Laboratories and small process plants run vacuum pumps that stop without warning. When one stops, air and dirt run back through the pipe into the pump or the vessel. These users need a one-way valve that clamps into a KF25 line and works by itself, with no power or operator. It will sit in pump exhausts, and in rough vacuum lines where losing the last 100 mbar does not matter.

The pipe may run in any direction. The gas is clean air, nitrogen or argon, so nothing inside may need oil or grease. Users change worn parts themselves with ordinary hand tools. The flow direction must stay readable for the life of the valve.

We make vacuum fittings. We have CNC lathes and mills, welding, sheet work, polishing and a cleaning room, and we buy in castings, mouldings, springs, seals, fasteners and coatings.

| Item | Target or limit |
|---|---|
| Both ends | KF25 to ISO 2861: flange 40 mm, rim 3 mm, clamp face 15°, recess 26.2 × 2.5 mm, neck 28 mm at most |
| Face to face | 105 mm at most |
| Across the housing | 55 mm at most |
| Mass | 0.6 kg at most, as it hangs from its clamps |
| Opening pressure | 20 to 80 mbar, any position |
| Flow | 60 m³/h of air at atmospheric pressure, 100 mbar drop at most |
| Reverse pressure | Shuts when flow stops; holds 1 bar |
| Leakage from outside | 1 × 10⁻⁸ mbar·l/s of helium at most |
| Temperature | −10 to 120 °C |
| Duty | 20 pump starts a day, seals changed yearly |
| Volume | 1,000 a year |
| Factory cost | €60 at most |

---

**What has to move, and how hard**

The valve must open on a few tens of millibars and then hold back a full atmosphere. A 25 mm bore suits the KF25 recess and has an area of 491 mm². If I seal just outside it, on a circle of 27.7 mm, the sealed area is 602 mm². One atmosphere backward is then 61 N, and an opening pressure of 50 mbar, the middle of the band, is 3.0 N. Those two forces differ by a factor of twenty, so closing needs a light spring and the back pressure does the real sealing.

"Any position" rules out closing by weight. A hinged flap with a spring would work, but its hinge height decides how evenly the seal is pressed. A ball needs no guide. However, a 32 mm steel ball weighs 136 g, or 1.33 N, which shifts the opening pressure by 22 mbar either way and uses most of the band before the spring's own spread. A flat-headed poppet on a stem weighs about 27 g and shifts it by 4 mbar. I take the poppet.

**Keeping the passage open**

A disc uncovers the full port area when it lifts a quarter of the bore, 6.25 mm. I give it 7 mm, which opens π × 25 × 7 = 550 mm². The head is 33 mm across to cover its seal, and a 42 mm chamber leaves 530 mm² round it.

The stem runs in a spoked guide downstream. A second guide in the inlet would steady it better, but a 14 mm hub alone would block 154 of the port's 491 mm². So there is one guide with a long bush, 21.5 mm overall. Of this, 9 mm sits inside the spring. Placed wholly behind the spring it would add 9 mm to the valve, making 102 of the 105 mm allowed, and I would still need a lift stop. Nested, the end of the bush is the lift stop.

The stem reaches into the outlet bore, where it leaves 464 mm². That is the narrowest place. At 60 m³/h the air moves there at 60 / 3600 / 0.000464 = 36 m/s, a velocity pressure of only 8 mbar.

The spring matters more to the drop. A short spring, compressed 5.5 mm for its 3 N, would reach 6.8 N at full lift. That needs 113 mbar over the sealed area, above the limit. A long soft one of 0.7 mm stainless wire, 11.8 mm across with 8 active coils, has a rate of 0.19 N/mm. It is 33 mm free and 17.5 mm fitted, so it gives 3.0 N shut and 4.3 N fully open, or 71 mbar. The coils are then still about 3 mm from touching.

**A seat that forgives a loose stem**

A conical seat would need the poppet centred closely, and a tight dry stem could stick. I use a flat seat and put the O-ring in the poppet's face, so a few tenths of sideways play do no harm. The ring is a stock 25.07 × 2.62 mm. In a plain groove the rushing gas could pull it out, so the groove is a dovetail whose rounded lips close to 2.43 mm over the 2.62 mm cord. It is 2.08 mm deep, so the head lands metal to metal when the ring is squeezed 21%, and a slam cannot crush it further. A shallow slot through both lips vents the groove corners and lets in a pick. It stops 0.58 mm short of the floor, where the ring seals.

Stainless steel rubbing dry on stainless steel galls, and grease is barred. The stem therefore slides in PEEK, which also stands 120 °C; the stem is 5.88 mm in a 6 mm bore. The bush is loose in its hub, so when hot it swells outward and doesn't grip the stem.

**Closing the housing**

The 33 mm head cannot pass a 25 mm port, so the housing has to come apart. A weld would be laid with rubber already inside and would shut in the parts that users must change. A bolted joint can be opened, but even with the chamber squeezed to 40 mm, M4 screw heads reach about 54.5 mm across. It also adds six screws and a ring of drilled and tapped holes to a €60 valve. A thread costs only a few more passes on the lathe.

I choose M45 × 1.5 with four full turns, tightened to a flat shoulder. At 25 N·m and a torque coefficient of 0.2, the clamp force is 25 / (0.2 × 0.045) = 2.8 kN. The seal is a 38 × 2 mm O-ring on the vacuum side of the thread, so the thread traps no gas and can carry anti-seize paste. Between the 39 mm groove root and the 42 mm bore the cord is squeezed 25%.

The barrel is 50 mm across, leaving 2.3 mm of wall at the thread relief. Using the whole 55 mm with the same bores would add at least 157 g and take the valve to at least 0.69 kg, past the limit. The inlet half has 30 mm spanner flats in its shoulder; the barrel is held with a strap wrench.

**Making a thousand a year**

Body and inlet are 304 stainless steel, turned from bar. Castings would need tooling, and every sealing face would still have to be machined and checked for pores. The bores step down inward, so thread, seal bore and guide seat are cut in one chucking and share an axis. The inlet's thread, spigot and seat do the same. A mill cuts the flats and a flow arrow up to 0.3 mm deep, which outlasts ink.

The poppet and guide are also 304, turned and then milled. The dovetail walls are undercut with a miniature boring bar. The bush is turned from PEEK rod. The spring is coiled to order, and both O-rings are FKM in stock sizes, the seat ring in a soft 60 Shore A to suit the light spring: nitrile ages too fast at 120 °C, and perfluoroelastomer rings cost tens of euros each, which the cost limit cannot bear.

**Assembly, outlet down**

The guide is pressed into the body until its spokes meet a step. Spring and flow both push it that way. The bush slides into the guide by hand, and the spring drops over the bush. The seat O-ring is pushed into the poppet's dovetail, and the poppet follows. Its stem goes 8.5 mm into the bush before the head touches the free spring, so the poppet stands by itself while the inlet, with its O-ring on, is screwed home.

**Check against the brief**

Release waits for the changes, tests and costing still to be done.

- KF25 ends: met on both at nominal size: flange 40 mm, rim 3 mm, clamp face 15°, recess 26.2 × 2.5 mm. The neck is turned to 27.9 ± 0.1 mm, as at a nominal 28 mm the general tolerance of ±0.1 mm would let some parts exceed the limit.
- Size and mass: met, at 93 mm long, 50 mm across and 0.53 kg, against 105 mm, 55 mm and 0.6 kg.
- Opening pressure: to be tested. By calculation it is 46 to 55 mbar depending on position, and 41 to 60 with a spring 10% off, but rubber that has stuck to the seat would add to this.
- Flow: to be tested. I estimate a drop of about 80 mbar even at 100 m³/h.
- Reverse pressure: to be tested. At 1 bar the ring is squeezed by an estimated 16%, short of the metal stop. The doubtful case is a level pipe with almost no back pressure: the play lets the head tilt 0.12 / 21 = 0.3°, or 0.08 mm at the ring and 0.09 mm when hot, and the spring alone squeezes the ring by about as little. Stem and bore at their limits of size make the hot figure 0.12 mm, so the bush's bore must be made closer unless the head is shown to square itself on the seat.
- Leakage: to be tested. The O-ring faces are specified at Ra 0.8 or finer.
- Temperature: FKM serves from about −15 to 200 °C and PEEK to 250 °C, so the ring and bush materials suit the range; the hot lift stop is to be tested, as is the seat at −10 °C, where FKM stiffens under a light spring.
- Duty: to be tested. A sudden pump start may drive the poppet into its stop with an estimated 1.1 kN. That is 32 MPa on the bush's 35 mm² end. Cold PEEK takes this; at 120 °C little or no margin is left, which the hot test of the lift stop must judge; if the bush yields, a steel stop on the guide must take the blow. The bush's collar is 2 mm thick, so its shear is only 1100 / (π × 10 × 2) = 18 MPa; at 1 mm it would be 35 MPa. The guide's three spokes, 6 mm square, see 367 × 10 / 36 = 102 MPa, about half of yield.
- Service: met. The O-rings, spring, poppet and bush come out once a spanner and strap wrench have opened the valve. A pressed bush would have to be pushed out with the spokes supported, so its shank is a sliding fit. By 120 °C PEEK outgrows the steel hub by about 9 × 38 × 10⁻⁶ × 100 = 0.034 mm, and the shank has 0.05 mm of play. The spring holds the collar flat against the guide with 3.0 × 7 = 21 N·mm, against 0.27 × 16 = 4 N·mm from the poppet's weight in a level pipe, so this play adds no tilt.
- Lubrication: met, as nothing inside is greased.
- Direction: met by the arrow, but nothing else prevents fitting the valve backward. In a pump's exhaust that would block the pump and could burst its casing or the pipe, so the fitting instructions must require a relief valve between the two that stays shut at this valve's usual drop, but passes the pump's full flow below the pump's exhaust limit. Neither is in the design yet, and the buyer must be asked whether users can fit one.
- Cost: not costed. Bar stock, the threaded joint and FKM rings in stock sizes serve it.
- Volume: not shown. Batch turning suits 1,000 a year and needs no dies, but the machine hours per valve must be worked out against those the shop has free.

There are two more weak spots. The poppet's wall outside the dovetail is only 0.8 mm thick near the groove floor, so it must be handled with care. This stays open until the head is widened: at 34 mm the wall would be 1.3 mm, with 478 mm² still left round the head. And a vessel pumped through the valve stops at the opening pressure, which the brief allows.

design.py (build123d, millimetres) builds the pieces and their assembly, and ends with product, the parts list, where each made piece names the folder of its shop programs. Its other words: bodies: what moves as one, the first standing still; joins: how the copies of a body hold; joints: a tree, each at 0 in the pose drawn; stops: copies that meet at the end of a range; springs: their two ends; order: each copy with the way it comes from, and how far; show: about six seconds of the product at work; yearly: how many are made in a year; spec: the ratings, loads, sizes and flows of such a product; tolerances: datums, sizes and fits that matter, by piece.

FILE: design.py
"""KF25 inline check valve for a vacuum pump's exhaust: a sprung poppet in a two-piece stainless housing. Gas flows upward."""
from math import radians, tan

from build123d import *


# Flanges: ISO 2861 KF25
FLANGE_D, RIM_T, BACK_ANGLE = 40, 3, 15
RECESS_D, RECESS_H = 26.2, 2.5
PORT_D, NECK_D = 25, 27.9  # the general tolerance of 0.1 keeps the neck within its limit of 28

# Housing, outside
LENGTH = 93
BARREL_D, BARREL_L, SHOULDER_ANGLE = 50, 48, 30
BLEND_R, BACK_R, CORNER_R = 1.5, 0.8, 0.5
CHAMFER, EDGE, BURR = 0.6, 0.25, 0.1
INLET_L = 23  # flange face to the seam, at the barrel's lower edge
BODY_L = LENGTH - INLET_L
END_L = (LENGTH - BARREL_L) / 2
BACK_H = (FLANGE_D - NECK_D) / 2 * tan(radians(BACK_ANGLE))
SHOULDER_H = (BARREL_D - NECK_D) / 2 * tan(radians(SHOULDER_ANGLE))
FLATS_AF, FLATS_Z = 30, -1.5  # for a spanner, in the inlet's shoulder; heights (_Z) are from the seam

# Flow arrow, by which the valve is fitted the right way round; engraved with a 1 mm cutter, not by laser
ARROW_Z, ARROW_L, ARROW_W, ARROW_ANGLE = 7, 33, 1.4, -15
BARB_L, BARB_W = 11, 6.4
ARROW_DEPTH, ARROW_R = 0.3, 0.55

# Housing thread, ISO 965 M45 x 1.5 6H/6g, on the air side of the seal
THREAD_D, PITCH, THREAD_Z = 45, 1.5, 9  # four turns engage, as strong as the barrel's wall
CREST_UNDER, FLANK_UNDER = 0.04, 0.12  # the inlet's thread is cut this much under the basic diameters, within 6g
RELIEF_W, MALE_RELIEF_D, FEMALE_RELIEF_D = 2 * PITCH, 42.8, 45.4
THREAD_CHAMFER = (THREAD_D - MALE_RELIEF_D) / 2

# Body seal: a radial gland on the vacuum side of the thread, 25% squeeze
BODY_RING_D, BODY_CORD = 38, 2
CHAMBER_D, LEAD_L, LEAD_ANGLE = 42, 2, 20
LEAD_D = CHAMBER_D + 2 * LEAD_L * tan(radians(LEAD_ANGLE))
LEAD_Z = THREAD_Z + RELIEF_W
SPIGOT_D, SPIGOT_Z = CHAMBER_D - 0.2, 19  # more play than the thread, so only the O-ring rubs the bore
THREAD_START_Z = THREAD_Z + (THREAD_D - SPIGOT_D) / 2
GLAND_D, GLAND_W, GLAND_Z = 39, 2.7, 14.5

# Seat seal: an AS568-120 O-ring, captive in the standard dovetail for its cord; 21% squeeze at the metal stop
SEAT_RING_D, SEAT_CORD = 25.07, 2.62
GROOVE_D = SEAT_RING_D + SEAT_CORD
GROOVE_W, GROOVE_H, GROOVE_ANGLE, GROOVE_R = 2.16, 2.08, 66, 0.3
FLOOR_W = GROOVE_W + 2 * GROOVE_H / tan(radians(GROOVE_ANGLE))
VENT_W, VENT_H = 2, 1.5  # a slot through both lips, short of the floor on which the ring seals

# Poppet; its seat is the spigot's flat end, so it seals without being centred
HEAD_D, HEAD_T = 33, 3.5
PILOT_D, PILOT_H = 10, 1.5
BUSH_BORE, MOUTH = 6, 0.4
STEM_D = BUSH_BORE - 0.12
STEM_L = 31  # enters the bush 8.5 before the spring is touched
PILOT_TOP = HEAD_T + PILOT_H
STEM_TOP = PILOT_TOP + STEM_L
POPPET_Z = SPIGOT_Z
LIFT = 7  # opens 112% of the port's area

# Guide, outlet cone and a PEEK bush, in which the dry stem can't gall
GUIDE_SEAT_D, STEP_D, STEP_Z, OUTLET_Z = 40, 33, 48, 54
TIGHT = 0.04
GUIDE_D, GUIDE_T, LAND_L = GUIDE_SEAT_D + TIGHT, 6, 2.5  # a light press fit on a short land, behind a slow taper
TAPER_D, TAPER_TOP = GUIDE_SEAT_D - 0.2, 5
GUIDE_Z = STEP_Z - GUIDE_T
HUB_D, HUB_BORE = 14, 9
SPOKES, SPOKE_W, WINDOW_D, WINDOW_R = 3, 6, 36, 3.5
FOOT_D = WINDOW_D - 1  # only the spokes bear on the step, so the corner behind the rim is open to the windows
SHANK_D, SHANK_L, COLLAR_T = HUB_BORE - 0.05, 10.5, 2  # slides out by hand; the play outlasts the PEEK's swelling at 120 C

# Spring: 0.19 N/mm and 3 N shut, so the valve cracks at about 50 mbar
SPRING_D, WIRE, COILS, SPRING_FREE = 11.8, 0.7, 8, 33
SPRING_Z = POPPET_Z + HEAD_T
SPRING_L = GUIDE_Z - COLLAR_T - SPRING_Z
SLEEVE_L = GUIDE_Z - POPPET_Z - PILOT_TOP - LIFT

STANDING = (Align.CENTER, Align.CENTER, Align.MIN)


def rim(piece, d, z):
    """The circular edge of diameter d at height z."""
    circles = piece.edges().filter_by(GeomType.CIRCLE)
    return [e for e in circles if abs(2 * e.radius - d) < 0.01 and abs(e.arc_center.Z - z) < 0.01]


def half_section(*corners):
    """Corners given as (diameter, height), as points of a sketch to revolve."""
    return [(d / 2, z) for d, z in corners]


def flanged_end(length):
    """Barrel, shoulder, neck and KF25 flange, from the seam at z = 0 up to the sealing face."""
    barrel_top, neck_top = length - END_L, length - RIM_T - BACK_H
    with BuildPart() as end:
        with BuildSketch(Plane.XZ):
            Polygon(half_section((PORT_D, 0), (BARREL_D, 0), (BARREL_D, barrel_top), (NECK_D, barrel_top + SHOULDER_H),
                                 (NECK_D, neck_top), (FLANGE_D, length - RIM_T), (FLANGE_D, length), (PORT_D, length)), align=None)
        revolve(axis=Axis.Z)
        with Locations((0, 0, length)):
            Hole(RECESS_D / 2, RECESS_H)  # takes the centering ring
        fillet(rim(end, NECK_D, barrel_top + SHOULDER_H), BLEND_R)
        fillet(rim(end, NECK_D, neck_top), BACK_R)
        fillet(rim(end, FLANGE_D, length - RIM_T) + rim(end, BARREL_D, barrel_top), EDGE)
        chamfer(rim(end, FLANGE_D, length), EDGE)
        chamfer(rim(end, RECESS_D, length) + rim(end, PORT_D, length - RECESS_H), BURR)
    return end.part


def flow_arrow():
    """The arrow's outline, pointing along +y from the seam."""
    with BuildSketch() as arrow:
        with Locations((0, ARROW_Z)):
            Rectangle(ARROW_W, ARROW_L - BARB_L, align=(Align.CENTER, Align.MIN))
        with Locations((0, ARROW_Z + ARROW_L)):
            Polygon((0, 0), (-BARB_W / 2, -BARB_L), (BARB_W / 2, -BARB_L), align=None)
        tail, barbs, tip = arrow.vertices().group_by(Axis.Y)
        fillet([*tail, *tip, *(v for v in barbs if abs(v.X) > ARROW_W)], ARROW_R)
    return arrow.face()


def make_body():
    end, arrow = flanged_end(BODY_L), flow_arrow()
    with BuildPart() as body:
        add(end)
        with BuildSketch(Plane.XZ):  # thread, relief, seal lead-in, chamber, guide seat and outlet cone
            Polygon(half_section((0, 0), (THREAD_D, 0), (THREAD_D, THREAD_Z), (FEMALE_RELIEF_D, THREAD_Z),
                                 (FEMALE_RELIEF_D, LEAD_Z), (LEAD_D, LEAD_Z), (CHAMBER_D, LEAD_Z + LEAD_L),
                                 (CHAMBER_D, GUIDE_Z - LEAD_L), (GUIDE_SEAT_D, GUIDE_Z), (GUIDE_SEAT_D, STEP_Z),
                                 (STEP_D, STEP_Z), (PORT_D, OUTLET_Z), (0, OUTLET_Z)), align=None)
        revolve(axis=Axis.Z, mode=Mode.SUBTRACT)
        fillet(rim(body, GUIDE_SEAT_D, STEP_Z), CORNER_R)
        chamfer(rim(body, BARREL_D, 0), BURR)
        with BuildSketch(Plane.XZ.offset(BARREL_D / 2)):
            add(arrow)
        extrude(amount=ARROW_DEPTH, both=True, mode=Mode.SUBTRACT)
    return body.part


def make_inlet():
    end = flanged_end(INLET_L)
    with BuildPart() as inlet:
        add(end, rotation=(180, 0, 0))
        with BuildSketch(Plane.XZ):  # relief, thread, spigot, seat and O-ring groove
            Polygon(half_section((PORT_D, 0), (MALE_RELIEF_D, 0), (MALE_RELIEF_D, RELIEF_W - THREAD_CHAMFER),
                                 (THREAD_D, RELIEF_W), (THREAD_D, THREAD_Z), (SPIGOT_D, THREAD_START_Z),
                                 (SPIGOT_D, SPIGOT_Z), (PORT_D, SPIGOT_Z)), align=None)
            with Locations((GLAND_D / 2, GLAND_Z)):
                Rectangle(BODY_CORD, GLAND_W, align=Align.MIN, mode=Mode.SUBTRACT)
        revolve(axis=Axis.Z)
        chamfer(rim(inlet, PORT_D, SPIGOT_Z), BURR)
        chamfer(rim(inlet, SPIGOT_D, SPIGOT_Z), CHAMFER)
        chamfer(rim(inlet, SPIGOT_D, GLAND_Z) + rim(inlet, SPIGOT_D, GLAND_Z + GLAND_W) + rim(inlet, BARREL_D, 0), BURR)
        with Locations((0, 0, FLATS_Z)), PolarLocations(FLATS_AF / 2, 2):
            Box(BARREL_D, BARREL_D, SHOULDER_H, align=(Align.MIN, Align.CENTER, Align.MAX), mode=Mode.SUBTRACT)
    return inlet.part


def dovetail():
    """The section of the seat ring's groove; x is the radius and y the depth."""
    with BuildSketch() as groove:
        with Locations((GROOVE_D / 2, GROOVE_H / 2)):
            Trapezoid(FLOOR_W, GROOVE_H, GROOVE_ANGLE, rotation=180)
        with Locations((GROOVE_D / 2, 0)):
            Rectangle(FLOOR_W, EDGE, align=(Align.CENTER, Align.MAX))
        fillet(groove.vertices().group_by(Axis.Y)[-1], GROOVE_R)
        fillet(groove.vertices().sort_by_distance((GROOVE_D / 2, 0))[:2], EDGE)
    return groove.face()


def make_poppet():
    """Head, spring pilot and stem; the head's face, at z = 0, lands on the seat and limits the squeeze."""
    groove = dovetail()
    with BuildPart() as poppet:
        with BuildSketch(Plane.XZ):
            Polygon(half_section((0, 0), (HEAD_D, 0), (HEAD_D, HEAD_T), (PILOT_D, HEAD_T), (PILOT_D, PILOT_TOP),
                                 (STEM_D, PILOT_TOP), (STEM_D, STEM_TOP), (0, STEM_TOP)), align=None)
            add(groove, mode=Mode.SUBTRACT)
        revolve(axis=Axis.Z)
        chamfer(rim(poppet, STEM_D, STEM_TOP), CHAMFER)
        chamfer(rim(poppet, HEAD_D, 0) + rim(poppet, HEAD_D, HEAD_T) + rim(poppet, PILOT_D, PILOT_TOP), EDGE)
        fillet(rim(poppet, STEM_D, PILOT_TOP), EDGE)
        with BuildSketch():  # vents both corners of the groove, and takes a pick to lift the ring out
            SlotCenterPoint((GROOVE_D / 2, 0), (HEAD_D / 2, 0), VENT_W)
        extrude(amount=VENT_H, mode=Mode.SUBTRACT)
    return poppet.part


def guide_window():
    """One window between two spokes, centred on +x."""
    with BuildSketch() as ring:
        Circle(WINDOW_D / 2)
        Circle(HUB_D / 2, mode=Mode.SUBTRACT)
        with PolarLocations(WINDOW_D / 2, SPOKES, start_angle=180 / SPOKES):
            Rectangle(WINDOW_D, SPOKE_W, mode=Mode.SUBTRACT)
        fillet([v for v in ring.vertices() if abs(v.Y) > 0.01], WINDOW_R)
    return ring.faces().sort_by(Axis.X)[-1]


def make_guide():
    """A spoked disc; spring and flow push it against the body's step."""
    window = guide_window()
    with BuildPart() as guide:
        with BuildSketch(Plane.XZ):
            Polygon(half_section((0, 0), (GUIDE_D, 0), (GUIDE_D, LAND_L), (TAPER_D, TAPER_TOP), (FOOT_D, GUIDE_T), (0, GUIDE_T)), align=None)
        revolve(axis=Axis.Z)
        Hole(HUB_BORE / 2)
        chamfer(rim(guide, HUB_BORE, 0), CHAMFER)
        with BuildSketch():
            with PolarLocations(0, SPOKES):
                add(window)
        extrude(amount=GUIDE_T, mode=Mode.SUBTRACT)
    return guide.part


def make_bush():
    """The collar bears on the guide at z = 0 and seats the spring; the sleeve's end stops the lift."""
    with BuildPart() as bush:
        with BuildSketch(Plane.XZ):
            Polygon(half_section((0, -SLEEVE_L), (PILOT_D, -SLEEVE_L), (PILOT_D, -COLLAR_T), (HUB_D, -COLLAR_T),
                                 (HUB_D, 0), (SHANK_D, 0), (SHANK_D, SHANK_L), (0, SHANK_L)), align=None)
        revolve(axis=Axis.Z)
        Hole(BUSH_BORE / 2)
        chamfer(rim(bush, SHANK_D, SHANK_L) + rim(bush, PILOT_D, -SLEEVE_L), EDGE)
        chamfer(rim(bush, BUSH_BORE, -SLEEVE_L), MOUTH)
    return bush.part


def make_spring():
    with BuildPart() as spring:
        Cylinder(SPRING_D / 2, SPRING_L, align=STANDING)
        Hole(SPRING_D / 2 - WIRE)
    return spring.part


def make_o_ring(bore, cord):
    # Drawn round, as it lies in its groove before it is squeezed
    with BuildPart() as ring:
        Torus((bore + cord) / 2, cord / 2)
    return ring.part


def above_seam(z):
    return [0, 0, INLET_L + z]


if __name__ == "__main__":
    assembly = Compound(children=[
        Location(above_seam(0), (0, 0, ARROW_ANGLE)) * make_body(),  # Body-1
        Location(above_seam(0)) * make_inlet(),  # Inlet-1
        Location(above_seam(GLAND_Z + GLAND_W / 2)) * make_o_ring(GLAND_D, BODY_CORD),  # Body O-ring-1
        Location(above_seam(GUIDE_Z)) * make_guide(),  # Guide-1
        Location(above_seam(GUIDE_Z)) * make_bush(),  # Bush-1
        Location(above_seam(SPRING_Z)) * make_spring(),  # Spring-1
        Location(above_seam(POPPET_Z)) * make_poppet(),  # Poppet-1
        Location(above_seam(POPPET_Z + GROOVE_H - SEAT_CORD / 2)) * make_o_ring(SEAT_RING_D, SEAT_CORD),  # Seat O-ring-1
    ])

STEEL = "stainless steel 304"
UP, DOWN = [0, 0, 1], [0, 0, -1]
WETTED = ["Body-1", "Inlet-1", "Body O-ring-1", "Guide-1", "Bush-1", "Spring-1", "Poppet-1", "Seat O-ring-1"]
THREAD = {"d": THREAD_D, "pitch": PITCH, "to": [0, 0, THREAD_Z]}
SEAL_R, SEAM_R = (FLANGE_D + RECESS_D) / 4, (BARREL_D + THREAD_D) / 4

product = {
    "name": "KF25 vacuum check valve",
    "yearly": 1000,
    "pieces": {
        "Body": {"folder": "body", "material": STEEL, "finish": "stainless steel",
                 "threads": [{"male": False, "from": [0, 0, 0], **THREAD}]},
        "Inlet": {"folder": "inlet", "material": STEEL, "finish": "stainless steel",
                  "threads": [{"male": True, "from": [0, 0, RELIEF_W], **THREAD}]},
        "Poppet": {"folder": "poppet", "material": STEEL, "finish": "stainless steel"},
        "Guide": {"folder": "guide", "material": STEEL, "finish": "stainless steel"},
        "Bush": {"folder": "bush", "material": "PEEK", "finish": "#b9a88c plastic"},
        "Spring": {"folder": "spring", "material": STEEL, "finish": "stainless steel"},  # hard-drawn and stress relieved
        "Body O-ring": {"bought": f"ORING {BODY_RING_D}x{BODY_CORD}", "material": "rubber FKM"},  # 75 Shore A
        "Seat O-ring": {"bought": f"ORING {SEAT_RING_D}x{SEAT_CORD}", "material": "rubber FKM"},  # 60 Shore A
    },
    "bodies": {"housing": ["Body-1", "Inlet-1", "Bush-1"], "poppet": ["Poppet-1", "Seat O-ring-1"]},
    "joins": [["Guide-1", "Body-1", "press"]],  # the spring holds the bush against the guide
    # Lift 0 is the metal stop, which back pressure drives toward; the spring alone seats the ring 0.5 higher
    "joints": [{"name": "lift", "type": "slide", "on": "housing", "moves": "poppet",
                "at": above_seam(GUIDE_Z), "axis": UP, "range": [0, LIFT]}],
    "stops": [{"joint": "lift", "at": 0, "between": ["Poppet-1", "Inlet-1"]},
              {"joint": "lift", "at": LIFT, "between": ["Poppet-1", "Bush-1"]}],
    "springs": [{"copy": "Spring-1", "from": ["poppet", above_seam(SPRING_Z)], "to": ["housing", above_seam(SPRING_Z + SPRING_L)]}],
    "order": [  # built outlet down: the stem stands in the bush while the spring is still free
        {"put": ["Body-1"]},
        {"put": ["Guide-1"], "from": DOWN, "travel": 55, "note": "pressed in cold, wet with isopropanol, by a mandrel that the chamber guides"},
        {"put": ["Bush-1"], "from": DOWN, "travel": 55},
        {"put": ["Spring-1"], "from": DOWN, "travel": 50},
        {"group": "poppet", "steps": [{"put": ["Poppet-1"]}, {"put": ["Seat O-ring-1"], "from": DOWN, "travel": 12}]},
        {"put": ["@poppet"], "from": DOWN, "travel": 60},
        {"group": "inlet", "steps": [{"put": ["Inlet-1"]}, {"put": ["Body O-ring-1"], "from": UP, "travel": 12}]},
        {"put": ["@inlet"], "from": DOWN, "travel": 30,
         "note": "PFPE anti-seize paste on the inlet's thread and shoulder; 25 N m, by a 30 mm spanner and a strap wrench on the barrel"},
    ],
    "show": [{"move": {"lift": LIFT}, "seconds": 2}, {"move": {"lift": 0}, "seconds": 1},
             {"move": {"lift": LIFT}, "seconds": 2}, {"move": {"lift": 0}, "seconds": 1}],
    "tolerances": {
        "Body": {"general": "ISO 2768-fH", "datums": [[SEAM_R, 0, 0], [CHAMBER_D / 2, 0, SPIGOT_Z]], "features": [
            {"at": [CHAMBER_D / 2, 0, SPIGOT_Z], "size": "H8", "ra": 0.8},
            {"at": [GUIDE_SEAT_D / 2, 0, GUIDE_Z + GUIDE_T / 2], "size": [0, 0.02]},
            {"at": [RECESS_D / 2, 0, BODY_L - RECESS_H / 2], "size": "H10"},
            {"at": [SEAL_R, 0, BODY_L], "place": 0.1, "ra": 0.8}]},
        "Inlet": {"general": "ISO 2768-fH", "datums": [[SEAM_R, 0, 0], [SPIGOT_D / 2, 0, LEAD_Z]], "features": [
            {"at": [SPIGOT_D / 2, 0, LEAD_Z], "size": "h8"},
            {"at": [SPIGOT_D / 2, 0, SPIGOT_Z - 2 * CHAMFER], "size": "h8"},
            {"at": [GROOVE_D / 2, 0, SPIGOT_Z], "place": 0.03, "ra": 0.4},  # the seat
            {"at": [GLAND_D / 2, 0, GLAND_Z + GLAND_W / 2], "size": "h9", "ra": 0.8},
            {"at": [RECESS_D / 2, 0, RECESS_H / 2 - INLET_L], "size": "H10"},
            {"at": [SEAL_R, 0, -INLET_L], "place": 0.1, "ra": 0.8}]},
        "Guide": {"general": "ISO 2768-mK", "datums": [[-STEP_D / 2, 0, GUIDE_T], [GUIDE_D / 2, 0, LAND_L / 2]], "features": [
            {"at": [GUIDE_D / 2, 0, LAND_L / 2], "size": [-0.015, 0.005]},
            {"at": [HUB_BORE / 2, 0, GUIDE_T / 2], "size": "H7", "position": 0.05}]},
        "Bush": {"general": "ISO 2768-mK", "datums": [[PILOT_D / 2, 0, 0], [SHANK_D / 2, 0, GUIDE_T / 2]], "features": [
            {"at": [SHANK_D / 2, 0, GUIDE_T / 2], "size": "h8"},
            {"at": [BUSH_BORE / 2, 0, 0], "size": "H8", "position": 0.03}]},
        "Poppet": {"general": "ISO 2768-fH", "datums": [[0, HEAD_D / 2 - CHAMFER, 0], [STEM_D / 2, 0, STEM_TOP / 2]], "features": [
            {"at": [STEM_D / 2, 0, STEM_TOP / 2], "size": "h8", "ra": 0.8},
            {"at": [0, GROOVE_D / 2, GROOVE_H], "place": 0.03, "ra": 0.8}],
            "note": "dovetail mouth +-0.05; edges of the vent rounded, no burr"},
    },
    "spec": {
        "size": [BARREL_D, BARREL_D, LENGTH], "grams": 530,
        "mates": [["Inlet-1", "KF25 flange", [0, 0, 0], DOWN], ["Body-1", "KF25 flange", [0, 0, LENGTH], UP]],
        "vacuum": WETTED, "wetted": WETTED, "meets": ["air", "N2", "Ar"],
        "mbar": 1e-6, "bar": 1, "bake_c": 120, "range_c": [-20, 150], "celsius": [-20, 150],  # mbar: what the housing seals to
        "flows": [{"of": "air", "bar": 1, "in": [0, 0, RIM_T], "out": [0, 0, LENGTH - RIM_T],
                   "open": {"lift": LIFT}, "shut": {"lift": 0}, "bore": (CHAMBER_D - HEAD_D) / 2}],  # a ring gap of about the port's area
        "work": [{"drive": "lift", "by": "fluid", "out": "lift", "travel": LIFT}],
        "loads": [{"in": "Body-1", "bar": 1}, {"in": "Inlet-1", "bar": 1},  # under vacuum it presses from outside
                  {"on": "Poppet-1", "newtons": 61, "way": DOWN, "at": above_seam(SPRING_Z)}],  # one atmosphere backward
    },
}
